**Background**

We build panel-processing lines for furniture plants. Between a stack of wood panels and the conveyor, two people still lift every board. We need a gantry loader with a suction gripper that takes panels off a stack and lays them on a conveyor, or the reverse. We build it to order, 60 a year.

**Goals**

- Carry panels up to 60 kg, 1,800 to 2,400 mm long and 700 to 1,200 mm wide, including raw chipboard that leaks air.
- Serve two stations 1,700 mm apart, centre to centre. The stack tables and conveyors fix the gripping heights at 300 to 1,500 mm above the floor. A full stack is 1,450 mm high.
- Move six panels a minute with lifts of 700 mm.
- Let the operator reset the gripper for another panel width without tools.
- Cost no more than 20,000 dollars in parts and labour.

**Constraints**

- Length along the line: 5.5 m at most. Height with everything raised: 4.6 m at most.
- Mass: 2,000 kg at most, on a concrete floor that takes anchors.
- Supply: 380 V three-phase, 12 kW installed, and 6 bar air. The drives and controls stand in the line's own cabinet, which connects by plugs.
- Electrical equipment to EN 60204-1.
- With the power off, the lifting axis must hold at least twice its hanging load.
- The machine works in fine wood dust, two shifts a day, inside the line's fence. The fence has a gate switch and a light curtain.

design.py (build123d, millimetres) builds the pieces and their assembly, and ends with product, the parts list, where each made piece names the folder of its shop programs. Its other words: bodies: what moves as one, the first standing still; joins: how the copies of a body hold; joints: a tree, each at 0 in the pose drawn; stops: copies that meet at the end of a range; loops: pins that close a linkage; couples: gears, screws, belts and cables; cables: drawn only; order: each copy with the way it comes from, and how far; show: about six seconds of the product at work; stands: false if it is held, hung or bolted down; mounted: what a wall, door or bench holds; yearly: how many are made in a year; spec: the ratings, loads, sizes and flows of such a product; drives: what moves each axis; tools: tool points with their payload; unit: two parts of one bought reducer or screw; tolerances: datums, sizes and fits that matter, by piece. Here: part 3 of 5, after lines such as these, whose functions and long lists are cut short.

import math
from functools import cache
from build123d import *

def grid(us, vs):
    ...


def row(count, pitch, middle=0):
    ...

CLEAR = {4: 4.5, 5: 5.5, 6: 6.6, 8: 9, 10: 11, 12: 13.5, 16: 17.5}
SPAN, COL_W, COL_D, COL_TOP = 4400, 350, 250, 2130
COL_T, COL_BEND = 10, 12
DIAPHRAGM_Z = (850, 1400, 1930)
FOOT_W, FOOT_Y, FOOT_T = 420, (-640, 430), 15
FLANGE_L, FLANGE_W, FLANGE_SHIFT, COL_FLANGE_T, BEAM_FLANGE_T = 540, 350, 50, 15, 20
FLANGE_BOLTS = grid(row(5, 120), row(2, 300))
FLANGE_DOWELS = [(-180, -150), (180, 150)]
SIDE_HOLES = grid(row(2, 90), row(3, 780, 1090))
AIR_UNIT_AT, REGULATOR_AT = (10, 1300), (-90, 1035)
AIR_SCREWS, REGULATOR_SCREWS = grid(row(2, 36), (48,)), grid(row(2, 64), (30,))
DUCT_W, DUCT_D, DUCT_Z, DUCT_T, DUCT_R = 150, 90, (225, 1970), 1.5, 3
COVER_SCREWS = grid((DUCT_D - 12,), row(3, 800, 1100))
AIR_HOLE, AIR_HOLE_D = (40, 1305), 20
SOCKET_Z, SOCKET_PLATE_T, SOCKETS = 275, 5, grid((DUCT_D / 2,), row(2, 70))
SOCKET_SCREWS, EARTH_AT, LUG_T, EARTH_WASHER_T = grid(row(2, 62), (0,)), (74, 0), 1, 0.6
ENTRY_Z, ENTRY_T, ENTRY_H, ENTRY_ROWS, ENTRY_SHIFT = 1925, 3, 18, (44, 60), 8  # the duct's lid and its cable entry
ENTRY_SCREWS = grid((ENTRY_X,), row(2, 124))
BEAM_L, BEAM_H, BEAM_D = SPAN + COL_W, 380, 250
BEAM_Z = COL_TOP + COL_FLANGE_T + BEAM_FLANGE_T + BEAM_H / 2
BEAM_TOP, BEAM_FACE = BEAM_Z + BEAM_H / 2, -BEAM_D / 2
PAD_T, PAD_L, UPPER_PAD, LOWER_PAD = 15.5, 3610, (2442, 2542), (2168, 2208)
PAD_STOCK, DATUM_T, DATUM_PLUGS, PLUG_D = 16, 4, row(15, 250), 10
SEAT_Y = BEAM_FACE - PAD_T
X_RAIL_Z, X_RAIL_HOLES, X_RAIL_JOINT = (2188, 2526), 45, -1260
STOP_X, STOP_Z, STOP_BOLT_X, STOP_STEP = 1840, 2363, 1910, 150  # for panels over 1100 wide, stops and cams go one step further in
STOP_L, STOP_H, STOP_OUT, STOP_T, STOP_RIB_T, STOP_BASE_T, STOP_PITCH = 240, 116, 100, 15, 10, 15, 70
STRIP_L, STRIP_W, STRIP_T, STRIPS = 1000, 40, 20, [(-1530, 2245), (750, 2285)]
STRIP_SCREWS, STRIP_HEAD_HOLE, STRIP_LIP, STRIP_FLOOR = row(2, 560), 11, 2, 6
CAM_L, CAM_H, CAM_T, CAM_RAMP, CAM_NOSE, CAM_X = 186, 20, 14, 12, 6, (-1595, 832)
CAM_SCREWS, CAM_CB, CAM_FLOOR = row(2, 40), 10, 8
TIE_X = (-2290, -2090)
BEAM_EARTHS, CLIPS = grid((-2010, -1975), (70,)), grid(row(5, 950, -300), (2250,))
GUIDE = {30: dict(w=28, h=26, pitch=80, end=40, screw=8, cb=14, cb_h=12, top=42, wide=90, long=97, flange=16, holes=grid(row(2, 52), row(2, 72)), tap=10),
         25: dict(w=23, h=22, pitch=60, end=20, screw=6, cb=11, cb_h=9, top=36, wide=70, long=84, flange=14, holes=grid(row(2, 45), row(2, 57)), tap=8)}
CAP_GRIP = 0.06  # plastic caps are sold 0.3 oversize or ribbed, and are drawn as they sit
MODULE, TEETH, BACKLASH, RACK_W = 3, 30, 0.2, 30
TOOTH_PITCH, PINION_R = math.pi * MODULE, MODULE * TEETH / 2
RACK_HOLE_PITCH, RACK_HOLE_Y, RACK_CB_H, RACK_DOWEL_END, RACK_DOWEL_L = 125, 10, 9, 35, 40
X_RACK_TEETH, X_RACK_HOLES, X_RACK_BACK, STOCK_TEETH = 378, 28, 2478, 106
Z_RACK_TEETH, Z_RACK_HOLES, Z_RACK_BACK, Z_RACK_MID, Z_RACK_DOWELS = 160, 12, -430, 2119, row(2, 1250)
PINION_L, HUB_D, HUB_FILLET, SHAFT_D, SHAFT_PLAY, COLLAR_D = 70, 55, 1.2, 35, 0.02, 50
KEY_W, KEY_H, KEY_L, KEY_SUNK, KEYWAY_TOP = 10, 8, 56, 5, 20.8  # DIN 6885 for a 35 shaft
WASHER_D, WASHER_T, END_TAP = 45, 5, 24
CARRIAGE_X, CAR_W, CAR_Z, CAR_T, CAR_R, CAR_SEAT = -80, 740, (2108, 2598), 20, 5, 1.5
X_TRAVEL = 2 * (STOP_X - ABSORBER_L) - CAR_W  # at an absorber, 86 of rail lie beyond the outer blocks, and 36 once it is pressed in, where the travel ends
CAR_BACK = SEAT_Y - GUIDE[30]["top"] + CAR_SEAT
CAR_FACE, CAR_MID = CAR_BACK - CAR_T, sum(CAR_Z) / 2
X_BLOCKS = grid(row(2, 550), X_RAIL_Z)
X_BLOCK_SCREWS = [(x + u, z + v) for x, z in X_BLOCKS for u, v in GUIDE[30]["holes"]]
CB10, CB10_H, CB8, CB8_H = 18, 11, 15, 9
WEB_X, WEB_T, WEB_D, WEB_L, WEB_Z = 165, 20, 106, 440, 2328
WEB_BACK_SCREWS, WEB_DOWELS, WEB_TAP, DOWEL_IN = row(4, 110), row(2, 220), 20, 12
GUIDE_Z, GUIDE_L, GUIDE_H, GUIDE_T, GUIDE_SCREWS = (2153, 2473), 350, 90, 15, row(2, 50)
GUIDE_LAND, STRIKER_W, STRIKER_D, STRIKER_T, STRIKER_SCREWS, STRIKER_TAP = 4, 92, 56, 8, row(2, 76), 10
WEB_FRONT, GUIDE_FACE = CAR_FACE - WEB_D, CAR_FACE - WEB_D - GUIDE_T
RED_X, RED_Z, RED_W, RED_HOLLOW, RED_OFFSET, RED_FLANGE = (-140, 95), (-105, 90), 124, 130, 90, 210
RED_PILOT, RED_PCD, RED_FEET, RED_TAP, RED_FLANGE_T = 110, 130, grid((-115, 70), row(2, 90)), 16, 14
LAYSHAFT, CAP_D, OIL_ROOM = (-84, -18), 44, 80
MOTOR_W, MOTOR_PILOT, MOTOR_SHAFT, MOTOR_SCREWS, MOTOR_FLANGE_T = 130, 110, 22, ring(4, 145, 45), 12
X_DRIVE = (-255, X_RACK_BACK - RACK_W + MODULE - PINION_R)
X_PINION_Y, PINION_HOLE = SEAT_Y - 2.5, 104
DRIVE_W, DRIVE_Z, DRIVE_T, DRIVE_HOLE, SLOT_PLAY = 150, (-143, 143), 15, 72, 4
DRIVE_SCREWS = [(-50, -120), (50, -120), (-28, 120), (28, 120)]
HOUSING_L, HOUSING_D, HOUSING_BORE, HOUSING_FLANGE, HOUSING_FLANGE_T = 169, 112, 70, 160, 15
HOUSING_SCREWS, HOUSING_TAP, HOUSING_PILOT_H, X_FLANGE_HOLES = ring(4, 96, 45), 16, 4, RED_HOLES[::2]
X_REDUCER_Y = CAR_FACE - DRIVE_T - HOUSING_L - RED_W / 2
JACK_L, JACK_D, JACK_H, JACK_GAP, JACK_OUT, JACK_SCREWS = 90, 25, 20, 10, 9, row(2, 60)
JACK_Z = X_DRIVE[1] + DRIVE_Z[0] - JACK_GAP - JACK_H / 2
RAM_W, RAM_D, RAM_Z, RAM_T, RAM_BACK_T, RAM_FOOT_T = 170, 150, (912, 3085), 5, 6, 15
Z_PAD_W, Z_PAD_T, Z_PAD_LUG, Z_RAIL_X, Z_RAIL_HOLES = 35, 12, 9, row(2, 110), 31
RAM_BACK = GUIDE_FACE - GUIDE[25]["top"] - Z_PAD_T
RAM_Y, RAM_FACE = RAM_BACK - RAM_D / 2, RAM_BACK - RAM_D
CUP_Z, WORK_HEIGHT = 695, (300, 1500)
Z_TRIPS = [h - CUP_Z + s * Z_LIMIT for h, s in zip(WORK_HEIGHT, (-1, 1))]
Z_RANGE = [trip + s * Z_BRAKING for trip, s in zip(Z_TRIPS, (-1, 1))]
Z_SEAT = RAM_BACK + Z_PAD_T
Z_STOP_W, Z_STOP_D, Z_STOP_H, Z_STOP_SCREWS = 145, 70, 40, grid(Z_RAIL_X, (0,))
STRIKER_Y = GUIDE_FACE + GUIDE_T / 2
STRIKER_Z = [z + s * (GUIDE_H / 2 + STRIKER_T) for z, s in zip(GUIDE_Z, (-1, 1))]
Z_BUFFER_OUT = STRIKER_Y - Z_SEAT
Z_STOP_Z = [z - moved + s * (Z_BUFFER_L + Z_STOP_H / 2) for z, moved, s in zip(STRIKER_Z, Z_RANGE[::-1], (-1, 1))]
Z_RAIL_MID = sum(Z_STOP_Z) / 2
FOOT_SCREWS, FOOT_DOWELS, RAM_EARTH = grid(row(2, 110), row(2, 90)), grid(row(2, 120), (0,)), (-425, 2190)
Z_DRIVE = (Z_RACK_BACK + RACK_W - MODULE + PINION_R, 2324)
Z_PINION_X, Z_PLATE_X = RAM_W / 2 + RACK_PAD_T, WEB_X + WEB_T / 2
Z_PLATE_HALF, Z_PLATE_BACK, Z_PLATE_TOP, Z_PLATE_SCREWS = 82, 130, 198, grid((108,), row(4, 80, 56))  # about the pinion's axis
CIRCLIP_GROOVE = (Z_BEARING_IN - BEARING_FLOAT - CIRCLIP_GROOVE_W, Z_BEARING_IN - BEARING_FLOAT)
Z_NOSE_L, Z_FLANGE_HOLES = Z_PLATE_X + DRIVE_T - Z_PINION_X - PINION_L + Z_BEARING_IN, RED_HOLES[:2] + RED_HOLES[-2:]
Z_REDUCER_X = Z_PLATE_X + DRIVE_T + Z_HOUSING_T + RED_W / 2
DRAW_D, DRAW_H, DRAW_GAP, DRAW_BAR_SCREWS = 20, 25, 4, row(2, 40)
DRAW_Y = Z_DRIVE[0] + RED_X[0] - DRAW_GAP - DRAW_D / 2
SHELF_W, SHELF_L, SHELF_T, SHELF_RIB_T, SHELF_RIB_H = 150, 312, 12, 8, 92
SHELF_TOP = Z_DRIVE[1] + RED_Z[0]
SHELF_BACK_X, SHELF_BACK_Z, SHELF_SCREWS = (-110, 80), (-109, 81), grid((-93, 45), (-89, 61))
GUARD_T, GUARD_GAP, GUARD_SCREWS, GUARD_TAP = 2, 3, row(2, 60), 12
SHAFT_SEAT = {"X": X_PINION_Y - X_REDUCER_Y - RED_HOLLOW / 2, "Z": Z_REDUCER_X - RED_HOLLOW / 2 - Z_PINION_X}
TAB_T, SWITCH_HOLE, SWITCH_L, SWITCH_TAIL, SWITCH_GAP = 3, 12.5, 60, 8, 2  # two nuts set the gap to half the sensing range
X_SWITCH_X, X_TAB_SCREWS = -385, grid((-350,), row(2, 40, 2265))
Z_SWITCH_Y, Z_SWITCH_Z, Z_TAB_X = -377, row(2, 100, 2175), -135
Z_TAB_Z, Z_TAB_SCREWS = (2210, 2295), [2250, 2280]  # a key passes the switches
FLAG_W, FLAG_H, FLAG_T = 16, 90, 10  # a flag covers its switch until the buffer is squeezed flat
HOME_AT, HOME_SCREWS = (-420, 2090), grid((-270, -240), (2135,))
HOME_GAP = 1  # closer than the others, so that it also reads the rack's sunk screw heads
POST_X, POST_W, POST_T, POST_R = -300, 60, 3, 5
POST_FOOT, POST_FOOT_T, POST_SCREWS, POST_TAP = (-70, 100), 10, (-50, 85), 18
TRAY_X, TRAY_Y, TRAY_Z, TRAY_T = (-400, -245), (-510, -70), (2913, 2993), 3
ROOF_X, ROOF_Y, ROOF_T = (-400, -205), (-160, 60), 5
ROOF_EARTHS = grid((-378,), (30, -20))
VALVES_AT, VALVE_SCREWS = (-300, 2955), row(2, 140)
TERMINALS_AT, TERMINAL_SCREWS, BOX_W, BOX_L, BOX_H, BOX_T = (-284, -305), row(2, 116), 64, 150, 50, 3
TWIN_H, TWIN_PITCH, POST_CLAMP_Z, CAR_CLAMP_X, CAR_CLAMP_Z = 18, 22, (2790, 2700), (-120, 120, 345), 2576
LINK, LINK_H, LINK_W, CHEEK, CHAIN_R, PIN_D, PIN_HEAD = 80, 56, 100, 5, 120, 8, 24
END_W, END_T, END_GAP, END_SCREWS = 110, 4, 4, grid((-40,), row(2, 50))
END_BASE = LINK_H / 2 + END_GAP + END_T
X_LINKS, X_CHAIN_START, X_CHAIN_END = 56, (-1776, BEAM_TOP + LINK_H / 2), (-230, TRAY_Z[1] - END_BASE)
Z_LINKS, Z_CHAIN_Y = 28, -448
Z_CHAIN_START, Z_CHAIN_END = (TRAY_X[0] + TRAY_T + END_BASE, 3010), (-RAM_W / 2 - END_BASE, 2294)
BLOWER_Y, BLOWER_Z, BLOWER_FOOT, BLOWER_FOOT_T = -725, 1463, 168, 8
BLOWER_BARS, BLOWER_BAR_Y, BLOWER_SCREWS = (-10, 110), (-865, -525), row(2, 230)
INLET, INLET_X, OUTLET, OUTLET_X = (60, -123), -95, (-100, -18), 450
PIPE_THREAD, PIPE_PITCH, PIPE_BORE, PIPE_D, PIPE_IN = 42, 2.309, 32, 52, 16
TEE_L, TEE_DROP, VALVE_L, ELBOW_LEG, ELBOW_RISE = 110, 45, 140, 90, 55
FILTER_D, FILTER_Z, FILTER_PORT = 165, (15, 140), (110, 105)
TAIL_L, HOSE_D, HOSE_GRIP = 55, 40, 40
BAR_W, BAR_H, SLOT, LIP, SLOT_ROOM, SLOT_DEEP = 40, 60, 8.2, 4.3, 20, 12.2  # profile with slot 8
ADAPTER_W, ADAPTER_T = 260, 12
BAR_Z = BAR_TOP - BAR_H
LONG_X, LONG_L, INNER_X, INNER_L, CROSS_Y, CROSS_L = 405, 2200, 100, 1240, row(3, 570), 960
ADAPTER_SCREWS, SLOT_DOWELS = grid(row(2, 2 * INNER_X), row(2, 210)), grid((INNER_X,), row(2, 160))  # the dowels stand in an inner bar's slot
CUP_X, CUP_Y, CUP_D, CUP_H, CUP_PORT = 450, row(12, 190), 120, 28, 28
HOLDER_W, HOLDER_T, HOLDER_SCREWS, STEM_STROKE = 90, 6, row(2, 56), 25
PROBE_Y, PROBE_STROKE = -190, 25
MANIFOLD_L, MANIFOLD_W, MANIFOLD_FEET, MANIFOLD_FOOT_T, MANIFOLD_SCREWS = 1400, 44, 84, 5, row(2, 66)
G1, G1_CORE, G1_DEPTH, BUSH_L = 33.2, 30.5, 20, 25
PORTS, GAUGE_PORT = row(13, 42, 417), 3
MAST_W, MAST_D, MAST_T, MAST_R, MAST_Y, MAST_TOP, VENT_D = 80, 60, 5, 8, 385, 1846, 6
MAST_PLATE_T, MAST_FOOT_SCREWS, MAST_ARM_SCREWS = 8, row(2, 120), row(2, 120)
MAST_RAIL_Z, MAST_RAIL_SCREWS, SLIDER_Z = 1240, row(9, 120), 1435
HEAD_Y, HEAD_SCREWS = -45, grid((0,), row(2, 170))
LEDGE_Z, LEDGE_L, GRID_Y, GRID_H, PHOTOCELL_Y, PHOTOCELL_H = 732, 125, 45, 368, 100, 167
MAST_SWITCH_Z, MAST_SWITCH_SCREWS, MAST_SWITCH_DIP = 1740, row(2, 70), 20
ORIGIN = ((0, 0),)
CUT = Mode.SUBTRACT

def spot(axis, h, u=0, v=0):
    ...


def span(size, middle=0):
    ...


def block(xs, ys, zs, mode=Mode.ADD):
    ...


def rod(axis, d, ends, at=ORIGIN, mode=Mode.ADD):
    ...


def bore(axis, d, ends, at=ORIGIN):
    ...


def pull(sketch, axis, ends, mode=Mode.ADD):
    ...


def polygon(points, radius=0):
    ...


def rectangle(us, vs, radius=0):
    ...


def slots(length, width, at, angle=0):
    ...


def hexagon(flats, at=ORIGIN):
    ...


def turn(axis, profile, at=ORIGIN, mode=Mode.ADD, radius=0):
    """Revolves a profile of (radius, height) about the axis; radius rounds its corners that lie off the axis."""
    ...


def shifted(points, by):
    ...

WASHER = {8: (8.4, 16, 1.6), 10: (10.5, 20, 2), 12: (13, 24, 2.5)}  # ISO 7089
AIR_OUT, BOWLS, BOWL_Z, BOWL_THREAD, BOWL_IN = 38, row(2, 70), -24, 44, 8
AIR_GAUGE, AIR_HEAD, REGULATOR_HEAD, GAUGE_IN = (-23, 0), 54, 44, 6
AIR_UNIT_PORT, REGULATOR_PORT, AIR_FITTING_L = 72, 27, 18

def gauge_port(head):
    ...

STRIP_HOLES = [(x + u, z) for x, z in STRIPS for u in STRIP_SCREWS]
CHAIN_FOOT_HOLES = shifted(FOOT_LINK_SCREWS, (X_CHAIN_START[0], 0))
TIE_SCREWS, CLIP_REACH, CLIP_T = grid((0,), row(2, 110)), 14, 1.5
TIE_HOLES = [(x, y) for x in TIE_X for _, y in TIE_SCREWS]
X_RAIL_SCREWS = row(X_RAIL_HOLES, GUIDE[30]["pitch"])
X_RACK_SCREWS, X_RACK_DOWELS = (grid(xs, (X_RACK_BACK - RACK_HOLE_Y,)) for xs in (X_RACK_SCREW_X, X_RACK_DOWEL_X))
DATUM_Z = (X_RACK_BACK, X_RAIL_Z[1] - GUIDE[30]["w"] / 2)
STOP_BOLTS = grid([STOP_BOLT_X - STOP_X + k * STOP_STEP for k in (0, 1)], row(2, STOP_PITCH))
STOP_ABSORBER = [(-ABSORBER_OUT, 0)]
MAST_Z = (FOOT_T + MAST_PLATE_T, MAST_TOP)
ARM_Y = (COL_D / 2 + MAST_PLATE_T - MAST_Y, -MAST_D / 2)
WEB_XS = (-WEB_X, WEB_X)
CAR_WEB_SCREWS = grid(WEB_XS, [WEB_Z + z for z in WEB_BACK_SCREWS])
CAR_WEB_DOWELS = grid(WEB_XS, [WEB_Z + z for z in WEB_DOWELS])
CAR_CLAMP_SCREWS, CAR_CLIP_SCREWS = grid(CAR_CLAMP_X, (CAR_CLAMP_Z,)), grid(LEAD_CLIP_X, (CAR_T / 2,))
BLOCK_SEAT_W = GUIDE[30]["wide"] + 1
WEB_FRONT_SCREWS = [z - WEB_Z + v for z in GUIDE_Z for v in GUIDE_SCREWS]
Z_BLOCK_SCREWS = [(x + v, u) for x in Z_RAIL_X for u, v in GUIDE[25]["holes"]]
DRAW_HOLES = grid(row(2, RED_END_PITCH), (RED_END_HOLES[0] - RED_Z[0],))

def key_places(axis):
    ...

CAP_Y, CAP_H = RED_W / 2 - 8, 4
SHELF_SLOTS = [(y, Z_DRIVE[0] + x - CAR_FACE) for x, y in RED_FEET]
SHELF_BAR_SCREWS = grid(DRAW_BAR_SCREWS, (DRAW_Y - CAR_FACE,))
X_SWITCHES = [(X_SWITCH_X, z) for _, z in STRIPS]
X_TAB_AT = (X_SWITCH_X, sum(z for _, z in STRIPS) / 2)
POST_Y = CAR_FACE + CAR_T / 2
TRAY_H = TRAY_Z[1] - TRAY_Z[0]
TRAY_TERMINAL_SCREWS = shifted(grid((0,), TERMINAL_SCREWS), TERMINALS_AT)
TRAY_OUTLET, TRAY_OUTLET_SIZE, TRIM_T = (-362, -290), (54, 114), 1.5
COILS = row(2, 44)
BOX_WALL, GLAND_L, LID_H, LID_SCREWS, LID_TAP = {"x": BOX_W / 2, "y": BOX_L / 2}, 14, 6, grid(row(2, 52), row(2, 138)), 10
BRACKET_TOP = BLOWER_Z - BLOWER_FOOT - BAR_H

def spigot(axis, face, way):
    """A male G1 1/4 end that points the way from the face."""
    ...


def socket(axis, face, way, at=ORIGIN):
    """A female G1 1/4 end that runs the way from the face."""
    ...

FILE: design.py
@cache
def make_vacuum_valve():  # its bonnet points along -x; it stands open, and seat and disc are left out
    mid = VALVE_L / 2
    with BuildPart() as valve:
        spigot("z", 0, -1)
        rod("z", PIPE_D, (0, VALVE_L))
        for z in (6, VALVE_L - 26):
            pull(hexagon(58), "z", (z, z + 26))
        turn("x", [(0, 32), (28, 32), (40, 14), (40, -34), (44, -34), (44, -46), (0, -46)], [(0, mid)])
        bore("z", PIPE_BORE, (-PIPE_IN, VALVE_L))
        socket("z", VALVE_L, -1)
    return valve.part


@cache
def make_valve_actuator():
    with BuildPart() as actuator:
        turn("z", [(0, 0), (18, 0), (18, 8), (33, 8), (33, 54), (30, 58), (0, 58)])
        rod("y", 13, (-48, -30), grid((0,), (20, 44)))
    return actuator.part


@cache
def make_elbow():  # turns toward -x
    r = PIPE_D / 2 + 4
    with BuildPart() as elbow:
        with BuildLine(Plane.XZ) as path:
            FilletPolyline((0, 0), (0, ELBOW_LEG), (-ELBOW_RISE, ELBOW_LEG), radius=r)
        with BuildSketch():
            Circle(PIPE_D / 2 - 2)
        sweep(path=path.line)
        spigot("z", 0, -1)
        rod("z", PIPE_D + 4, (ELBOW_LEG - ELBOW_RISE, ELBOW_LEG - ELBOW_RISE + 10))
        rod("x", PIPE_D + 4, (-ELBOW_RISE, 10 - ELBOW_RISE), [(0, ELBOW_LEG)])
        with BuildSketch():
            Circle(PIPE_BORE / 2)
        sweep(path=path.line, mode=CUT)
        bore("z", PIPE_BORE, (-PIPE_IN, 0))
        socket("x", -ELBOW_RISE, 1, [(0, ELBOW_LEG)])
    return elbow.part


@cache
def make_filter_can():  # its inlet points along -y
    r, (z0, z1), (reach, z) = FILTER_D / 2, FILTER_Z, FILTER_PORT
    with BuildPart() as can:
        spigot("z", 0, -1)
        turn("z", [(0, 0), (28, 0), (28, z0), (r - 10, z0), (r, z0 + 10), (r, z1), (0, z1)])
        rod("y", PIPE_D + 2, (-reach, -r + 10), [(0, z)])
        turn("z", [(0, z0 + 2), (r - 11, z0 + 2), (r - 2, z0 + 11), (r - 2, z1), (0, z1)], mode=CUT)
        bore("z", PIPE_BORE, (-PIPE_IN, z1))
        bore("y", PIPE_BORE, (-reach, 0), [(0, z)])
        socket("y", -reach, 1, [(0, z)])
    return can.part


@cache
def make_filter_lid():
    r = FILTER_D / 2
    with BuildPart() as lid:
        turn("z", [(r + 0.2, -6), (r + 4, -6), (r + 4, 3), (r - 8, 6), (30, 6), (28, 0), (0, 0), (0, -2), (30, -2), (32, 0), (r + 0.2, 0)])
    return lid.part


@cache
def make_filter_element():
    height = FILTER_Z[1] - FILTER_Z[0] - 4
    with BuildPart() as element:
        rod("z", 110, (0, height))
        bore("z", 70, (0, height))
        for axis in "xy":
            bore(axis, 34, span(120), grid((0,), row(2, 54, height / 2)))
    return element.part


@cache
def make_filter_clip():  # on the can's wall at x = 0, from the lid's seat down
    with BuildPart() as clip:
        pull(polygon([(0, -44), (0, -22), (6, -18), (6, 5), (-6, 7.5), (-6, 10), (9, 7), (9, -72), (6, -72), (6, -44)]), "y", span(22))
        pull(slots(26, 12, [(0, -56), (0, -6)], 90), "x", (5, 10), CUT)
    return clip.part


@cache
def make_hose_tail():  # its barbs are left out
    with BuildPart() as tail:
        spigot("z", 0, -1)
        pull(hexagon(46), "z", (0, TAIL_L - HOSE_GRIP))
        rod("z", PIPE_BORE, (0, TAIL_L))
        bore("z", PIPE_BORE - 5, (-PIPE_IN, TAIL_L))
    return tail.part


@cache
def make_hose_clamp():
    with BuildPart() as clamp:
        rod("z", HOSE_D + 2, span(12))
        rod("y", 10, span(22), [(HOSE_D / 2 + 5, 0)])
        bore("z", HOSE_D - 0.04, span(12))
    return clamp.part


PIPE_Y, PIPE_Z = BLOWER_Y + INLET[0], BLOWER_Z + INLET[1]
FILTER_AT = Vector(INLET_X - TEE_L - VALVE_L - ELBOW_LEG, PIPE_Y, PIPE_Z + ELBOW_RISE)
HOSE_START = FILTER_AT + Vector(0, -FILTER_PORT[0] - TAIL_L + HOSE_GRIP, FILTER_PORT[1])
MANIFOLD_Z, MANIFOLD_END = BAR_Z + MANIFOLD_W / 2, RAM_Y - MANIFOLD_L / 2
HOSE_END = Vector(0, MANIFOLD_END - BUSH_L - ELBOW_LEG, MANIFOLD_Z + ELBOW_RISE + TAIL_L - HOSE_GRIP)


@cache
def make_hose():  # about its end on the filter
    end, run = HOSE_END - HOSE_START, HOSE_GRIP + 5
    with BuildPart() as hose:
        with BuildLine() as path:
            Line((0, 0, 0), (0, -run, 0))
            Bezier((0, -run, 0), (0, -run - 190, 0), end + (0, 0, run + 400), end + (0, 0, run))
            Line(end + (0, 0, run), end)
        with BuildSketch(Plane.XZ):
            Circle(HOSE_D / 2)
            Circle(PIPE_BORE / 2, mode=CUT)
        sweep(path=path.wire())
    return hose.part


# ---------------------------------------------------------------- suction frame

def slot_section(face):
    """A slot 8 in the face at +v."""
    side = [(SLOT / 2, face), (SLOT / 2, face - LIP), (SLOT_ROOM / 2, face - LIP), (SLOT_ROOM / 2, face - LIP - 2), (SLOT / 2, face - SLOT_DEEP)]
    return side + [(-u, v) for u, v in side[::-1]]


def bar_section(height):
    with BuildSketch() as sketch:
        RectangleRounded(BAR_W, height, 3)
        for s in (-1, 1):
            Polygon(*[(u, s * v) for u, v in slot_section(height / 2)][::-s], align=None, mode=CUT)
            Polygon(*[(s * v, u) for u, v in slot_section(BAR_W / 2)][::s], align=None, mode=CUT)
        with Locations(*corner_voids(height)):
            Rectangle(5, 5, mode=CUT)
        if height > BAR_W:
            Polygon((5, -7), (11, -15), (-11, -15), (-5, -7), (-5, 7), (-11, 15), (11, 15), (5, 7), align=None, mode=CUT)
        else:
            Circle(3.4, mode=CUT)
    return sketch.sketch


def corner_voids(height):
    return grid(row(2, BAR_W - 10), row(2, height - 10))


@cache
def make_long_bar():  # its two clamp levers alone hold it, so that it slides to the panel's width without a tool
    with BuildPart() as bar:
        pull(bar_section(BAR_H), "y", span(LONG_L))
        bore("z", CLEAR[8], span(BAR_H), grid((0,), CROSS_Y[::2]))
    return bar.part


@cache
def make_inner_bar():
    with BuildPart() as bar:
        pull(bar_section(BAR_H), "y", span(INNER_L))
    return bar.part


@cache
def make_blower_bar():
    with BuildPart() as bar:
        pull(bar_section(BAR_H), "y", span(BLOWER_BAR_Y[1] - BLOWER_BAR_Y[0]))
    return bar.part


@cache
def make_cross_bar():
    with BuildPart() as bar:
        pull(bar_section(BAR_W), "x", span(CROSS_L))
        bore("z", CLEAR[8], span(BAR_W), grid(row(2, 2 * INNER_X), (0,)))
    return bar.part


def bar_cap(height):
    pull(rectangle(span(BAR_W), span(height), 3), "z", (0, 4))
    for u, v in corner_voids(height):
        block(span(5 + CAP_GRIP, u), span(5 + CAP_GRIP, v), (-8, 0))


@cache
def make_bar_cap():
    with BuildPart() as cap:
        bar_cap(BAR_H)
    return cap.part


@cache
def make_cross_cap():
    with BuildPart() as cap:
        bar_cap(BAR_W)
    return cap.part


NUT_Z = (-10.5, -0.4)


def slot_nut(length, d, holes):
    """Along x, in a slot whose face is z = 0."""
    side = [(3.9, NUT_Z[1]), (3.9, -LIP), (9.5, -LIP), (9.5, -LIP - 1.8), (5.2, NUT_Z[0])]
    pull(polygon([(-u, v) for u, v in side] + side[::-1]), "x", span(length))
    bore("z", d, NUT_Z, grid(holes, (0,)))


@cache
def make_slot_nut():
    with BuildPart() as nut:
        slot_nut(22, 8, (0,))
    return nut.part


@cache
def make_double_nut():
    with BuildPart() as nut:
        slot_nut(76, 6, HOLDER_SCREWS)
    return nut.part


LEVER_STUD = 70


@cache
def make_clamp_lever():
    with BuildPart() as lever:
        turn("z", [(0, -LEVER_STUD), (4, -LEVER_STUD), (4, 0), (8, 0), (8, 10), (11, 12), (10, 40), (0, 42)])
        pull(polygon([(0, 24), (74, 50), (76, 58), (0, 38)], 2), "y", span(13))
    return lever.part


@cache
def make_adapter_plate():
    with BuildPart() as plate:
        pull(rectangle(span(ADAPTER_W), span(ADAPTER_W), 8), "z", (0, ADAPTER_T))
        bore("z", CLEAR[10], (0, ADAPTER_T), FOOT_SCREWS)
        bore("z", CLEAR[8], (0, ADAPTER_T), ADAPTER_SCREWS)
        bore("z", 8, (0, ADAPTER_T), FOOT_DOWELS + SLOT_DOWELS)
    return plate.part


MANIFOLD_PORTS = [s * y for s in (-1, 1) for y in PORTS]
MANIFOLD_HOLES = grid(MANIFOLD_SCREWS, (CROSS_Y[0], CROSS_Y[2]))


def manifold_section():
    half = MANIFOLD_W / 2
    with BuildSketch() as sketch:
        RectangleRounded(MANIFOLD_W, MANIFOLD_W, 8)
        with Locations((0, MANIFOLD_FOOT_T / 2 - half)):
            Rectangle(MANIFOLD_FEET, MANIFOLD_FOOT_T)
        with Locations((0, -half / 2)):
            Rectangle(MANIFOLD_W, half)
        Circle(G1_CORE / 2, mode=CUT)
    return sketch.sketch


@cache
def make_manifold():
    half = MANIFOLD_W / 2
    with BuildPart() as manifold:
        pull(manifold_section(), "y", span(MANIFOLD_L))
        for s in (-1, 1):
            bore("y", G1, (s * MANIFOLD_L / 2, s * (MANIFOLD_L / 2 - G1_DEPTH)))
        bore("z", 10, (0, half), grid((0,), MANIFOLD_PORTS))  # M10 x 1
        bore("z", CLEAR[8], (-half, MANIFOLD_FOOT_T - half), MANIFOLD_HOLES)
    return manifold.part


@cache
def make_manifold_bush():
    with BuildPart() as bush:
        rod("z", G1, (-PIPE_IN, 0))
        pull(hexagon(52), "z", (0, BUSH_L))
        bore("z", 27, (-PIPE_IN, BUSH_L))
        socket("z", BUSH_L, -1)
    return bush.part


@cache
def make_manifold_plug():
    with BuildPart() as plug:
        rod("z", G1, (-PIPE_IN, 0))
        pull(hexagon(38), "z", (0, 8))
    return plug.part


FITTING_H, BRANCH_Z, BRANCH_L, SENSE_PORTS, SENSE_Z, SENSE_Y = 20, 9, 18, row(2, 44), 36, 21


def push_fitting():
    rod("z", 10, (-6, 0))
    pull(hexagon(14), "z", (0, 14))
    rod("z", 13, (14, FITTING_H))
    bore("z", 6, (-6, FITTING_H))
    bore("z", 8.2, (6, FITTING_H))


@cache
def make_push_fitting():
    with BuildPart() as fitting:
        push_fitting()
    return fitting.part


@cache
def make_branch_fitting():  # its branch, toward +x, leaves on the cup's side of the flow check
    with BuildPart() as fitting:
        push_fitting()
        rod("x", 9, (5, BRANCH_L), [(0, BRANCH_Z)])
        bore("x", 4.2, (0, BRANCH_L), [(0, BRANCH_Z)])
    return fitting.part


def port_device(width, height):
    rod("z", 10, (-6, 0))
    pull(hexagon(17), "z", (0, 24))
    pull(rectangle(span(width), span(26), 4), "z", (24, height))


@cache
def make_vacuum_switch():  # it stands on a blind stud, and reads the vacuum in a middle cup of each row
    with BuildPart() as switch:
        port_device(64, 70)
        rod("y", 9, (0, SENSE_Y), grid(SENSE_PORTS, (SENSE_Z,)))
        bore("y", 4.2, (8, SENSE_Y), grid(SENSE_PORTS, (SENSE_Z,)))
        pull(rectangle((-10, 32), span(26), 4), "z", (70, 100))
        pull(rectangle(span(44), (36, 60), 2), "y", (-13, -12), CUT)
    return switch.part


@cache
def make_blow_off_valve():
    with BuildPart() as valve:
        port_device(36, 64)
        rod("z", 12, (64, 72))
    return valve.part


@cache
def make_cup_holder():  # about the stem, with the bar toward -x
    bar, half = LONG_X - CUP_X, HOLDER_W / 2
    with BuildPart() as holder:
        pull(polygon([(bar - BAR_W / 2, -half), (bar + BAR_W / 2, -half), (22, -18), (22, 18), (bar + BAR_W / 2, half), (bar - BAR_W / 2, half)], 5), "z", (-HOLDER_T, 0))
        bore("z", 16.5, (-HOLDER_T, 0))
        bore("z", CLEAR[6], (-HOLDER_T, 0), grid((bar,), HOLDER_SCREWS))
    return holder.part


# A cup's stem, about the top of its holder; the spring inside the bush is left out

BUSH_Z, CUP_TOP = (-52, 26), CUP_Z + CUP_H - BAR_Z
STEM_FOOT = BUSH_Z[0] - STEM_STROKE


@cache
def make_stem_bush():
    with BuildPart() as bush:
        rod("z", 16, BUSH_Z)  # M16 x 1.5
        pull(hexagon(21), "z", (-HOLDER_T - 7, -HOLDER_T))
        bore("z", 10.08, BUSH_Z)
    return bush.part


@cache
def make_stem():
    top = BUSH_Z[1]
    with BuildPart() as stem:
        turn("z", [(0, CUP_TOP), (5, CUP_TOP), (5, CUP_TOP + 10), (8, CUP_TOP + 10), (8, STEM_FOOT), (5, STEM_FOOT), (5, top), (7, top), (7, top + 12), (4, top + 12), (4, top + 26), (0, top + 26)])
    return stem.part


@cache
def make_cup_plate():  # about the middle of its top; its elbow points to -x
    port = [(-CUP_PORT, 0)]
    with BuildPart() as plate:
        turn("z", [(0, -12), (50, -12), (50, -2), (48, 0), (12, 0), (11, 10), (0, 10)])
        rod("z", 13, (0, 24), port)
        rod("x", 13, (-CUP_PORT - 16, -CUP_PORT), [(0, 17)])
        bore("z", 10, (-2, 10))
        bore("z", 6, (-12, 19), port)
        bore("x", 8.2, (-CUP_PORT - 16, -CUP_PORT), [(0, 17)])
    return plate.part


@cache
def make_cup_lip():
    r = CUP_D / 2
    with BuildPart() as lip:
        turn("z", [(38, -12), (50, -12), (50, -16), (r, 2 - CUP_H), (r, -CUP_H), (r - 3, -CUP_H), (38, -16)])
    return lip.part


# The probe tells that the cups have landed; that they hold is told by the vacuum switch.

PROBE_FLOOR, PROBE_COLLAR = -36, 3


@cache
def make_panel_probe():  # its spring and contact are left out
    with BuildPart() as probe:
        rod("z", 16, (-HOLDER_T, 18))  # M16 x 1.5
        pull(rectangle(span(30), span(26), 3), "z", (-40, -HOLDER_T))
        bore("z", 8.08, (-40, PROBE_FLOOR))
        bore("z", 11.08, (PROBE_FLOOR, PROBE_FLOOR + PROBE_COLLAR + PROBE_STROKE))
    return probe.part


@cache
def make_probe_plunger():
    with BuildPart() as plunger:
        turn("z", [(0, PROBE_FLOOR + PROBE_COLLAR), (5.5, PROBE_FLOOR + PROBE_COLLAR), (5.5, PROBE_FLOOR), (4, PROBE_FLOOR), (4, -96), (7, -98), (7, -110), (0, -114)])
    return plunger.part

# ---------------------------------------------------------------- how the chains roll

class Chain:
    """A cable chain from its fixed pin: it runs along ahead, curls toward inside and comes back to its moving pin."""

    def __init__(self, links, start, ahead, inside, end, travel):
        self.links, self.start, self.ahead, self.inside, self.end = links, start, ahead, inside, end
        self.pins = self.roll(0)
        self.bends = self.angles(0)
        rolled = [self.angles(travel[0] + (travel[1] - travel[0]) * k / 40) for k in range(41)]
        self.hinges = [i for i in range(links) if any(abs(a[i] - self.bends[i]) > 0.01 for a in rolled)]

    def roll(self, moved):
        """The pins as (ahead, inside), with the moving pin so far from where it is drawn."""
        goal = ((self.end - self.start).dot(self.ahead) + moved, (self.end - self.start).dot(self.inside))
        run = (self.links * LINK - math.pi * CHAIN_R + goal[0]) / 2
        for _ in range(12):
            du, dv = goal[0] - run, goal[1] - CHAIN_R
            turned = math.atan2(dv, du) % (2 * math.pi) + math.asin(CHAIN_R / math.hypot(du, dv))

            def point(s):
                a = min(max(s - run, 0) / CHAIN_R, turned)
                beyond = max(s - run - CHAIN_R * turned, 0)
                return (min(s, run) + CHAIN_R * math.sin(a) + beyond * math.cos(a), CHAIN_R * (1 - math.cos(a)) + beyond * math.sin(a))

            s, pins = 0, [(0, 0)]
            for _ in range(self.links):
                s += LINK
                while abs(short := LINK - math.dist(point(s), pins[-1])) > 1e-6:
                    s += short
                pins.append(point(s))
            run += (s - run - CHAIN_R * turned - math.sqrt(du * du + dv * dv - CHAIN_R ** 2)) / 2
        return pins

    def angles(self, moved):
        """How far each link is bent from the one before it."""
        pins = self.roll(moved)
        headings = [0] + [math.degrees(math.atan2(b[1] - a[1], b[0] - a[0]) + 0.5) % 360 - math.degrees(0.5) for a, b in zip(pins, pins[1:])]
        return [b - a for a, b in zip(headings, headings[1:])]

    def places(self):
        points = [self.start + self.ahead * u + self.inside * v for u, v in self.pins]
        ways = [(b - a).normalized() for a, b in zip(points, points[1:])]
        return [Location(Plane(p, x_dir=w, z_dir=self.ahead.cross(self.inside).cross(w))) for p, w in zip(points, ways + ways[-1:])]


# ---------------------------------------------------------------- where each copy lies

X, Y, Z = Vector(1, 0, 0), Vector(0, 1, 0), Vector(0, 0, 1)
WAY = {"+x": X, "-x": -X, "+y": Y, "-y": -Y, "+z": Z, "-z": -Z}


def seats(way, h, at, frame=Pos(), x_dir=None):
    """Places on the face at h whose z axis points the way."""
    return [frame * Location(Plane(spot(way[1], h, u, v), x_dir=x_dir or spot(way[1], 0, 1, 0), z_dir=WAY[way])) for u, v in at]


def each(frames, places):
    return [frame * place for frame in frames for place in places]


def meshed(centre, axis, toward, along, rack_start):
    """A pinion's place, turned so that a tooth stands in a gap of its rack."""
    lead = ((rack_start - centre.dot(along) + TOOTH_PITCH / 2) % TOOTH_PITCH - TOOTH_PITCH / 2) / PINION_R
    return Location(Plane(centre, x_dir=toward * math.cos(lead) + along * math.sin(lead), z_dir=axis))


X_RANGE = [s * X_TRAVEL / 2 - CARRIAGE_X for s in (-1, 1)]
LEFT, RIGHT = COLUMNS = [Pos(x, 0, 0) for x in row(2, SPAN)]
FLANGES = [LEFT * Pos(FLANGE_SHIFT, 0, COL_TOP), RIGHT * Pos(-FLANGE_SHIFT, 0, COL_TOP)]
DUCT = Pos(-BEAM_L / 2, 0, 0) * Rot(0, 0, 180)
AIR_UNIT, REGULATOR = (LEFT * Pos(x, BEAM_FACE, z) for x, z in (AIR_UNIT_AT, REGULATOR_AT))
STOPS = [Pos(-STOP_X, BEAM_FACE, STOP_Z) * Rot(0, 180, 0), Pos(STOP_X, BEAM_FACE, STOP_Z)]
STRIP_PLACES = [Pos(x, BEAM_FACE, z) for x, z in STRIPS]
CAMS = [Pos(x, BEAM_FACE - STRIP_T, z) for x, (_, z) in zip(CAM_X, STRIPS)]
MAST = RIGHT * Pos(0, MAST_Y, 0)
LEDGE = MAST * Pos(0, MAST_D / 2, LEDGE_Z)
CAR = Pos(CARRIAGE_X, 0, 0)
POST = CAR * Pos(POST_X, POST_Y, TRAY_Z[0])
ISLAND = CAR * Pos(TRAY_X[0], *VALVES_AT)
SHELF = CAR * Pos(Z_REDUCER_X, CAR_FACE, SHELF_TOP)
DRIVE = CAR * Pos(X_DRIVE[0], CAR_FACE, X_DRIVE[1])
HOUSING = DRIVE * Pos(0, -DRIVE_T, 0) * Rot(90, 0, 0)
JACK = CAR * Pos(X_DRIVE[0], CAR_FACE, JACK_Z)
Z_PLATE = CAR * Pos(Z_PLATE_X, *Z_DRIVE)
DRAW_BAR = CAR * Pos(Z_REDUCER_X, DRAW_Y, SHELF_TOP)
STRIKERS = [CAR * Pos(0, STRIKER_Y, z) * Rot(0, a, 0) * Pos(0, 0, -STRIKER_T) for z, a in zip(STRIKER_Z, (180, 0))]
BOX = CAR * Pos(*TERMINALS_AT, TRAY_Z[0] + TRAY_T)
TWIN_CLAMPS = seats("-y", POST_Y - POST_W / 2, grid((POST_X,), POST_CLAMP_Z), CAR, -Z) + seats("-y", CAR_FACE, CAR_CLAMP_SCREWS, CAR)
LEAD_CLIPS = [CAR * Pos(x, CAR_FACE + y - CLIP_REACH, CAR_Z[0]) * Rot(-90, 0, 0) for x, y in CAR_CLIP_SCREWS]
REDUCERS = [CAR * Pos(X_DRIVE[0], X_REDUCER_Y, X_DRIVE[1]), CAR * Pos(Z_REDUCER_X, *Z_DRIVE) * Rot(0, 0, 90)]
X_MOTOR, Z_MOTOR = MOTORS = [r * Pos(-RED_OFFSET, 0, RED_FLANGE) * Rot(0, 0, a) for r, a in zip(REDUCERS, (90, 180))]
X_SHAFT = meshed(Vector(CARRIAGE_X + X_DRIVE[0], X_PINION_Y, X_DRIVE[1]), -Y, Z, X, 0)
Z_SHAFT = meshed(Vector(CARRIAGE_X + Z_PINION_X, *Z_DRIVE), X, -Y, Z, Z_RACK_MID - Z_RACK_TEETH * TOOTH_PITCH / 2)
SHAFTS = {"X": X_SHAFT, "Z": Z_SHAFT}
SHAFT_ENDS = [p for a, s in SHAFTS.items() for p in (s * Rot(180, 0, 0), s * Pos(0, 0, SHAFT_SEAT[a] + RED_HOLLOW))]
# The X switches read the cams, the Z limit switches the flags, and the home switch the lower end of the Z rack: way, tab's face, target's face, places
SENSING = [("+y", CAR_FACE, BEAM_FACE - STRIP_T - CAM_T, X_SWITCHES), ("+x", Z_TAB_X, -RAM_W / 2 - FLAG_T, grid((Z_SWITCH_Y,), Z_SWITCH_Z)),
           ("-x", WEB_X + WEB_T / 2, Z_PINION_X + RACK_W, [HOME_AT])]
SWITCH_SEATS = [p for way, tab, _, at in SENSING for p in seats(way, tab, at, CAR)]
SWITCHES = [p * Pos(0, 0, -gap) for (way, _, target, at), gap in zip(SENSING, (SWITCH_GAP, SWITCH_GAP, HOME_GAP)) for p in seats(way, target, at, CAR)]
RAM = CAR * Pos(0, RAM_Y, 0)
Z_STOPS = [CAR * Pos(0, Z_SEAT, z) * Rot(0, a, 0) for z, a in zip(Z_STOP_Z, (0, 180))]
BRACKET = CAR * Pos(0, RAM_FACE, BRACKET_TOP)
EARTHS = [DUCT * Pos(*EARTH_AT, SOCKET_Z + SOCKET_PLATE_T), *seats("+z", BEAM_TOP, BEAM_EARTHS[:1]), *seats("+z", BEAM_TOP, BEAM_EARTHS[1:], x_dir=-X),
          *seats("-z", TRAY_Z[1], ROOF_EARTHS[:1], CAR, -X), *seats("-z", TRAY_Z[1], ROOF_EARTHS[1:], CAR, Y), *seats("-x", -RAM_W / 2, [RAM_EARTH], CAR, Y)]
BLOWER = CAR * Pos(0, BLOWER_Y, BLOWER_Z)
TEE = CAR * Location(Plane((INLET_X, PIPE_Y, PIPE_Z), x_dir=-Z, z_dir=-X))
RELIEF = TEE * Pos(TEE_DROP, 0, TEE_L / 2 + 5) * Rot(0, 90, 0)
VALVE = TEE * Pos(0, 0, TEE_L)
ACTUATOR = CAR * Pos(INLET_X - TEE_L - VALVE_L / 2, PIPE_Y, PIPE_Z + 46) * Rot(0, 0, 180)
FILTER = CAR * Pos(FILTER_AT)
TAILS = [*seats("-y", -FILTER_PORT[0], [(0, FILTER_PORT[1])], FILTER), CAR * Pos(HOSE_END - Z * (TAIL_L - HOSE_GRIP))]
GLAND = seats("-x", 28, [(0, 105)], BLOWER)[0]
FRAME = RAM * Pos(0, 0, BAR_Z)
LONG_BARS, INNER_BARS = ([FRAME * Pos(s * x, 0, BAR_H / 2) for s in (-1, 1)] for x in (LONG_X, INNER_X))
BLOWER_BAR_PLACES = [CAR * Pos(x, sum(BLOWER_BAR_Y) / 2, BRACKET_TOP + BAR_H / 2) for x in BLOWER_BARS]
CROSS_BARS = [FRAME * Pos(0, y, -BAR_W / 2) for y in CROSS_Y]
CUPS = [FRAME * Pos(s * CUP_X, y, 0) * Rot(0, 0, 90 - 90 * s) for s in (-1, 1) for y in CUP_Y]
PROBE = FRAME * Pos(-CUP_X, PROBE_Y, 0) * Rot(0, 0, 180)
HOLDERS = [*CUPS, PROBE]
LEVERS = grid(row(2, 2 * LONG_X), (CROSS_Y[0], CROSS_Y[2]))
BAR_SCREWS = grid(row(2, 2 * INNER_X), CROSS_Y)
CUP_PORTS = [s * y for s in (-1, 1) for k, y in enumerate(PORTS) if k != GAUGE_PORT]
BRANCHES = [FRAME * Pos(0, y, MANIFOLD_W) * Rot(0, 0, a) for y, a in zip(CUP_PORTS, (180, 0))]
VACUUM_SWITCH = FRAME * Pos(0, -PORTS[GAUGE_PORT], MANIFOLD_W)

X_CHAIN = Chain(X_LINKS, Vector(X_CHAIN_START[0], 0, X_CHAIN_START[1]), X, Z, Vector(CARRIAGE_X + X_CHAIN_END[0], 0, X_CHAIN_END[1]), X_RANGE)
Z_CHAIN = Chain(Z_LINKS, Vector(CARRIAGE_X + Z_CHAIN_START[0], Z_CHAIN_Y, Z_CHAIN_START[1]), Z, X, Vector(CARRIAGE_X + Z_CHAIN_END[0], Z_CHAIN_Y, Z_CHAIN_END[1]), Z_RANGE)
X_LINK_PLACES, Z_LINK_PLACES = X_CHAIN.places(), Z_CHAIN.places()
PIN_SIDES = [Rot(0, 0, a) for a in (0, 180)]
CHAIN_BRACKETS = [Location(Plane(X_CHAIN.end, x_dir=X, z_dir=-Z)), Z_LINK_PLACES[0], Location(Plane(Z_CHAIN.end, x_dir=Z, z_dir=-X))]


def bar_ends(bars, axis, length):
    return each(bars, seats("-" + axis, -length / 2, ORIGIN) + seats("+" + axis, length / 2, ORIGIN))


AT = {
    # portal
    "Foot plate": COLUMNS,
    "Side plate": each(COLUMNS, [Pos(x, 0, 0) for x in row(2, COL_W - COL_T)]),
    "Left front plate": [LEFT], "Left rear plate": [LEFT], "Right front plate": [RIGHT], "Right rear plate": [RIGHT],
    "Diaphragm": each(COLUMNS, [Pos(0, 0, z) for z in DIAPHRAGM_Z]),
    "Column flange": FLANGES,
    "Beam flange": each(FLANGES, [Pos(0, 0, COL_FLANGE_T)]),
    "Flange dowel": each(FLANGES, seats("+z", 2, FLANGE_DOWELS)),
    "Flange bolt": each(FLANGES, seats("-z", 0, FLANGE_BOLTS)),
    "Beam": [Pos(0, 0, BEAM_Z)],
    "Beam end": [Pos(x, 0, BEAM_Z) for x in row(2, BEAM_L - COL_T)],
    "Beam rib": [Pos(x, 0, BEAM_Z) for x in row(2, SPAN - COL_W + COL_T)],
    "Upper pad": [Pos(0, BEAM_FACE, sum(UPPER_PAD) / 2)],
    "Lower pad": [Pos(0, BEAM_FACE, sum(LOWER_PAD) / 2)],
    "Datum strip": [Pos(0, BEAM_FACE - PAD_STOCK, sum(DATUM_Z) / 2)],
    "X rail": seats("-y", SEAT_Y, grid((0,), X_RAIL_Z)),
    "X rail screw": seats("-y", SEAT_Y - GUIDE[30]["h"] + GUIDE[30]["cb_h"], grid(X_RAIL_SCREWS, X_RAIL_Z)),
    "Rail cap": seats("-y", SEAT_Y - GUIDE[30]["h"], grid(X_RAIL_SCREWS, X_RAIL_Z)),
    "X rack": seats("-y", SEAT_Y, [(0, X_RACK_BACK)], x_dir=-X),
    "X rack screw": seats("-y", SEAT_Y - RACK_W + RACK_CB_H, X_RACK_SCREWS),
    "X rack dowel": seats("+y", SEAT_Y - RACK_W, X_RACK_DOWELS),
    "Stop base": STOPS, "Stop face": STOPS,
    "Stop rib": each(STOPS, [Pos(0, 0, z) for z in row(2, STOP_H - STOP_RIB_T)]),
    "Stop washer": each(STOPS, seats("-y", -STOP_BASE_T, STOP_BOLTS)),
    "Stop screw": each(STOPS, seats("-y", -STOP_BASE_T - WASHER[12][2], STOP_BOLTS)),
    "X absorber": each(STOPS, seats("-x", 0, STOP_ABSORBER)),
    "Absorber nut": each(STOPS, seats("-x", 0, STOP_ABSORBER) + seats("+x", STOP_T, STOP_ABSORBER)),
    "Cam strip": STRIP_PLACES,
    "Strip screw": seats("-y", BEAM_FACE - STRIP_FLOOR, STRIP_HOLES),
    "Strip cap": each(STRIP_PLACES, [Rot(0, a, 0) * Pos(STRIP_L / 2, 0, 0) for a in (0, 180)]),
    "Cam": CAMS, "Cam nut": CAMS,
    "Cam screw": each(CAMS, seats("-y", -CAM_FLOOR, grid(CAM_SCREWS, (0,)))),
    "Cable saddle": [Pos(x, 0, BEAM_TOP) for x in TIE_X],
    "Saddle screw": seats("+z", BEAM_TOP + 3, TIE_HOLES),
    "Cable clip": [Pos(x, BEAM_D / 2, z) for x, z in CLIPS],
    "Clip screw": seats("+y", BEAM_D / 2 + CLIP_T, shifted(CLIPS, (0, CLIP_REACH))),
    "Duct": [DUCT], "Duct cover": [DUCT],
    "Duct screw": seats("+x", DUCT_T, SIDE_HOLES, DUCT),
    "Cover screw": seats("-y", -DUCT_W / 2, COVER_SCREWS, DUCT) + seats("+y", DUCT_W / 2, COVER_SCREWS, DUCT),
    "Socket plate": [DUCT * Pos(0, 0, SOCKET_Z)],
    "Entry plate": [DUCT * Pos(0, 0, ENTRY_Z)],
    "Cable entry": [DUCT * Pos(0, 0, ENTRY_Z + ENTRY_T)],
    "Entry screw": seats("+z", ENTRY_Z + ENTRY_T + ENTRY_H, ENTRY_SCREWS, DUCT),
    "Power socket": seats("+z", SOCKET_Z, SOCKETS[:1], DUCT), "Control socket": seats("+z", SOCKET_Z, SOCKETS[1:], DUCT),
    "Socket screw": [p for at in SOCKETS for p in seats("-z", SOCKET_Z - 4, shifted(SOCKET_SCREWS, at), DUCT)],
    "Grommet": seats("-y", DUCT_W / 2 - DUCT_T, [AIR_HOLE], DUCT),
    "Air unit": [AIR_UNIT], "Regulator": [REGULATOR],
    "Air fitting": [seats(way, side * face, [(-AIR_OUT, 0)], unit)[0] for way, side in (("-x", -1), ("+x", 1)) for unit, face in ((AIR_UNIT, AIR_UNIT_PORT), (REGULATOR, REGULATOR_PORT))],
    "Air bowl": seats("+z", BOWL_Z, grid(BOWLS, (-AIR_OUT,)), AIR_UNIT),
    "Gauge": seats("-y", gauge_port(AIR_HEAD)[0], [AIR_GAUGE], AIR_UNIT) + seats("-y", gauge_port(REGULATOR_HEAD)[0], ORIGIN, REGULATOR),
    "Air screw": seats("-y", -3, AIR_SCREWS, AIR_UNIT) + seats("-y", -3, REGULATOR_SCREWS, REGULATOR),
    "Mast post": [MAST],
    "Mast foot": [MAST * Pos(0, 0, FOOT_T)],
    "Mast arm": [MAST * Pos(0, sum(ARM_Y) / 2, MAST_TOP - MAST_D / 2)],
    "Mast arm plate": [RIGHT * Pos(0, COL_D / 2, MAST_TOP - MAST_D / 2)],
    "Mast top": [MAST * Pos(0, 0, MAST_TOP)],
    "Mast ledge": [LEDGE],
    "Mast foot screw": seats("+z", MAST_Z[0], grid(MAST_FOOT_SCREWS, (0,)), MAST),
    "Mast arm screw": seats("+y", ARM_Y[0], grid(MAST_ARM_SCREWS, (MAST_TOP - MAST_D / 2,)), MAST),
    "Mast box": [MAST * Pos(0, HEAD_Y, MAST_TOP + MAST_PLATE_T)],
    "Mast box screw": seats("+z", MAST_TOP + MAST_PLATE_T + 5, shifted(HEAD_SCREWS, (0, HEAD_Y)), MAST),
    "Mast rail": [MAST * Pos(0, -MAST_D / 2, MAST_RAIL_Z)],
    "Mast rail screw": seats("-y", -MAST_D / 2 - 8, shifted(grid((0,), MAST_RAIL_SCREWS), (0, MAST_RAIL_Z)), MAST),
    "Stack sensor": [MAST * Pos(0, -MAST_D / 2, SLIDER_Z)],
    "Slider screw": seats("-y", -MAST_D / 2 - 17 - 16, [(0, SLIDER_Z - 15)], MAST),
    "Light grid": [LEDGE * Pos(0, GRID_Y, MAST_PLATE_T)],
    "Photocell": [LEDGE * Pos(0, PHOTOCELL_Y, MAST_PLATE_T)],
    "Ledge screw": seats("-z", 0, grid((0,), (GRID_Y, PHOTOCELL_Y)), LEDGE),
    "Mast switch": [MAST * Pos(0, MAST_D / 2, MAST_SWITCH_Z)],
    "Mast switch screw": seats("+y", MAST_D / 2 + 4, shifted(grid((0,), MAST_SWITCH_SCREWS), (0, MAST_SWITCH_Z)), MAST),
    "Chain foot": X_LINK_PLACES[:1],
    "Chain foot screw": seats("+z", BEAM_TOP + END_T, CHAIN_FOOT_HOLES),
    # carriage
    "X block": seats("-y", SEAT_Y, X_BLOCKS[:2], CAR, -X) + seats("-y", SEAT_Y, X_BLOCKS[2:], CAR, X),
    "Carriage plate": [CAR * Pos(0, CAR_FACE, CAR_MID)],
    "X block screw": seats("-y", CAR_FACE + CB10_H, X_BLOCK_SCREWS, CAR),
    "Web": [CAR * Pos(x, CAR_FACE, WEB_Z) for x in WEB_XS],
    "Web dowel": seats("+y", CAR_FACE - DOWEL_IN, CAR_WEB_DOWELS, CAR),
    "Guide dowel": seats("-y", WEB_FRONT + DOWEL_IN, grid(WEB_XS, GUIDE_Z), CAR),
    "Web screw": [seats("+y", CAR_BACK - CAR_SEAT * any(abs(z - rail) < BLOCK_SEAT_W / 2 for rail in X_RAIL_Z), [(x, z)], CAR)[0] for x, z in CAR_WEB_SCREWS],
    "Guide plate": [CAR * Pos(0, GUIDE_FACE, z) for z in GUIDE_Z],
    "Guide screw": seats("-y", GUIDE_FACE - GUIDE_LAND, shifted(grid(WEB_XS, WEB_FRONT_SCREWS), (0, WEB_Z)), CAR),
    "Striker": STRIKERS,
    "Striker screw": each(STRIKERS, seats("+z", STRIKER_T, grid(STRIKER_SCREWS, (0,)))),
    "Z block": [p for z, out in zip(GUIDE_Z, (-Z, Z)) for p in seats("+y", Z_SEAT, grid(Z_RAIL_X, (z,)), CAR, out)],
    "Z block screw": [p for z in GUIDE_Z for p in seats("+y", WEB_FRONT, shifted(Z_BLOCK_SCREWS, (0, z)), CAR)],
    "Drive plate": [DRIVE],
    "Drive washer": seats("-y", -DRIVE_T, DRIVE_SCREWS, DRIVE),
    "Drive screw": seats("-y", -DRIVE_T - 2, DRIVE_SCREWS, DRIVE),
    "Jack block": [JACK],
    "Jack block screw": seats("-y", -JACK_D, grid(JACK_SCREWS, (0,)), JACK),
    "Jack screw": seats("-z", JACK_H / 2 + JACK_GAP - 45, [(0, -JACK_OUT)], JACK),
    "Jack nut": seats("-z", -JACK_H / 2, [(0, -JACK_OUT)], JACK),
    "Bearing housing": [HOUSING],
    "Housing screw": seats("+y", -CB8_H, HOUSING_SCREWS, DRIVE),
    "Reducer screw": seats("-z", HOUSING_L - HOUSING_FLANGE_T, X_FLANGE_HOLES, HOUSING),
    "Bearing outer ring": [X_SHAFT * Pos(0, 0, PINION_L)], "Bearing inner ring": [X_SHAFT * Pos(0, 0, PINION_L)],
    "Z drive plate": [Z_PLATE],
    "Z plate washer": seats("+x", DRIVE_T, Z_PLATE_SCREWS, Z_PLATE),
    "Z plate screw": seats("+x", DRIVE_T + WASHER[12][2], Z_PLATE_SCREWS, Z_PLATE),
    "Z bearing housing": seats("+x", DRIVE_T - Z_NOSE_L, ORIGIN, Z_PLATE),
    "Circlip": seats("+x", DRIVE_T - Z_NOSE_L + CIRCLIP_GROOVE[1], ORIGIN, Z_PLATE),
    "Z housing screw": seats("-x", 0, Z_FLANGE_HOLES, Z_PLATE),
    "Z bearing outer ring": [Z_SHAFT * Pos(0, 0, PINION_L)], "Z bearing inner ring": [Z_SHAFT * Pos(0, 0, PINION_L)],
    "X shaft": [X_SHAFT], "Z shaft": [Z_SHAFT],
    "Pinion": list(SHAFTS.values()),
    "Key": [s * Pos(SHAFT_D / 2 - KEY_SUNK, 0, z) for a, s in SHAFTS.items() for z in key_places(a)],
    "End washer": SHAFT_ENDS,
    "End screw": each(SHAFT_ENDS, [Pos(0, 0, WASHER_T)]),
    **{f"{a} reducer": [r] for a, r in zip("XZ", REDUCERS)},
    **{f"{a} reducer seal": seats("-y", 7 - RED_W / 2, ORIGIN, r) + seats("+y", RED_W / 2 - 7, ORIGIN, r) for a, r in zip("XZ", REDUCERS)},
    **{f"{a} reducer wheel": [s * Pos(0, 0, key_places(a)[1])] for a, s in SHAFTS.items()},
    **{f"{a} reducer cap": seats("-y", -CAP_Y, [LAYSHAFT], r) + seats("+y", CAP_Y, [LAYSHAFT], r) for a, r in zip("XZ", REDUCERS)},
    **{f"{a} reducer layshaft": [r * Pos(spot("y", 0, *LAYSHAFT))] for a, r in zip("XZ", REDUCERS)},
    **{f"{a} reducer pinion": [m * Pos(0, 0, -RED_FLANGE)] for a, m in zip("XZ", MOTORS)},
    "X motor": [X_MOTOR], "X rotor": [X_MOTOR], "Z motor": [Z_MOTOR], "Z rotor": [Z_MOTOR],
    "Motor screw": each(MOTORS, seats("+z", MOTOR_FLANGE_T, MOTOR_SCREWS)),
    "Motor nut": each(MOTORS, seats("-z", -RED_FLANGE_T, MOTOR_SCREWS)),
    "Shelf back": [SHELF], "Shelf top": [SHELF],
    "Shelf rib": [SHELF * Pos(x, 0, 0) for x in row(2, SHELF_W - SHELF_RIB_T)],
    "Shelf screw": seats("-y", -SHELF_T, SHELF_SCREWS, SHELF),
    "Reducer foot washer": seats("-z", -SHELF_T, SHELF_SLOTS, SHELF),
    "Reducer foot screw": seats("-z", -SHELF_T - 2, SHELF_SLOTS, SHELF),
    "Draw bar": [DRAW_BAR],
    "Draw bar screw": seats("-z", -SHELF_T, SHELF_BAR_SCREWS, SHELF),
    "Draw screw": seats("-y", -DRAW_D / 2, DRAW_HOLES, DRAW_BAR),
    "Pinion guard": [Z_PLATE],
    "Guard screw": seats("-y", -Z_PLATE_HALF - GUARD_T, grid((DRIVE_T / 2,), GUARD_SCREWS), Z_PLATE),
    "X switch tab": [CAR * Pos(X_TAB_AT[0], CAR_FACE, X_TAB_AT[1])],
    "Z switch tab": [CAR * Pos(-WEB_X, WEB_FRONT, WEB_Z)],
    "Home tab": [CAR * Pos(WEB_X + WEB_T / 2, *HOME_AT)],
    "Tab screw": seats("-y", CAR_FACE - TAB_T, X_TAB_SCREWS, CAR) + seats("-y", WEB_FRONT - TAB_T, grid((-WEB_X,), Z_TAB_SCREWS), CAR) + seats("+x", WEB_X + WEB_T / 2 + TAB_T, HOME_SCREWS, CAR),
    "Proximity switch": SWITCHES,
    "Switch nut": SWITCH_SEATS + each(SWITCH_SEATS, [Pos(0, 0, -TAB_T) * Rot(180, 0, 0)]),
    "Post": [POST], "Tray": [POST],
    "Post foot": [CAR * Pos(POST_X, POST_Y, CAR_Z[1])],
    "Post screw": seats("+z", CAR_Z[1] + POST_FOOT_T, grid([POST_X + x for x in POST_SCREWS], (POST_Y,)), CAR),
    "Tray end": [CAR * Pos(sum(TRAY_X) / 2, TRAY_Y[0], TRAY_Z[0])],
    "Tray roof": [POST * Pos(0, 0, TRAY_H)],
    "Valve island": [ISLAND],
    "Valve coil": seats("+z", 10, grid((-40,), COILS), ISLAND),
    "Island screw": seats("-x", -24, grid(VALVE_SCREWS, (0,)), ISLAND),
    "Island nut": seats("+x", TRAY_T, grid(VALVE_SCREWS, (0,)), ISLAND),
    "Terminal box": [BOX],
    "Terminal lid": [BOX * Pos(0, 0, BOX_H)],
    "Lid screw": seats("+z", BOX_H + LID_H, LID_SCREWS, BOX),
    "Terminal strip": [BOX * Pos(0, 0, BOX_T)],
    "Terminal screw": seats("+z", BOX_T + 6, grid((0,), TERMINAL_SCREWS), BOX),
    "Terminal nut": seats("-z", TRAY_Z[0], TRAY_TERMINAL_SCREWS, CAR),
    "Tray grommet": [CAR * Pos(*TRAY_OUTLET, TRAY_Z[0])],
    "Twin clamp": TWIN_CLAMPS, "Twin clamp screw": each(TWIN_CLAMPS, [Pos(0, 0, TWIN_H)]),
    "Lead clip": LEAD_CLIPS, "Lead clip screw": each(LEAD_CLIPS, seats("+y", CLIP_T, [(0, CLIP_REACH)])),
    # chains
    "X chain link": X_LINK_PLACES[:-1], "X chain pin": each(X_LINK_PLACES[1:-1], PIN_SIDES), "X chain end pin": each([X_LINK_PLACES[0], X_LINK_PLACES[-1]], PIN_SIDES),
    "Z chain link": Z_LINK_PLACES[:-1], "Z chain pin": each(Z_LINK_PLACES[1:-1], PIN_SIDES), "Z chain end pin": each([Z_LINK_PLACES[0], Z_LINK_PLACES[-1]], PIN_SIDES),
    "X chain bracket": CHAIN_BRACKETS[:1], "Z chain bracket": CHAIN_BRACKETS[1:],
    "Chain screw": each(CHAIN_BRACKETS, seats("+z", END_T - END_BASE, END_SCREWS)),
    "Chain nut": [p for bracket, wall in zip(CHAIN_BRACKETS, (ROOF_T, TRAY_T, RAM_T)) for p in seats("-z", -END_BASE - wall, END_SCREWS, bracket)],
    # protective earth
    "Earth lug": EARTHS, "Earth washer": each(EARTHS, [Pos(0, 0, LUG_T)]), "Earth screw": each(EARTHS, [Pos(0, 0, LUG_T + EARTH_WASHER_T)]),
    # ram
    "Ram channel": [RAM], "Ram back": [RAM],
    "Ram cap": [RAM * Pos(0, 0, RAM_Z[1])],
    "Ram foot": [RAM * Pos(0, 0, RAM_Z[0])],
    "Ram duct": [CAR * Pos(-RAM_W / 2, Z_CHAIN_Y, 0)],
    "Z rail pad": [CAR * Pos(x, RAM_BACK, Z_RAIL_MID) for x in Z_RAIL_X],
    "Z rack pad": [CAR * Pos(RAM_W / 2, Z_RACK_BACK, Z_RACK_MID)],
    "Z stop": Z_STOPS,
    "Z stop screw": each(Z_STOPS, seats("+y", Z_STOP_D, Z_STOP_SCREWS)),
    "Z buffer": each(Z_STOPS, [Pos(0, Z_BUFFER_OUT, Z_STOP_H / 2)]),
    "Z flag": [CAR * Pos(-RAM_W / 2, RAM_BACK - FLAG_W / 2, z - trip + s * FLAG_H / 2) for z, trip, s in zip(Z_SWITCH_Z, Z_TRIPS[::-1], (-1, 1))],
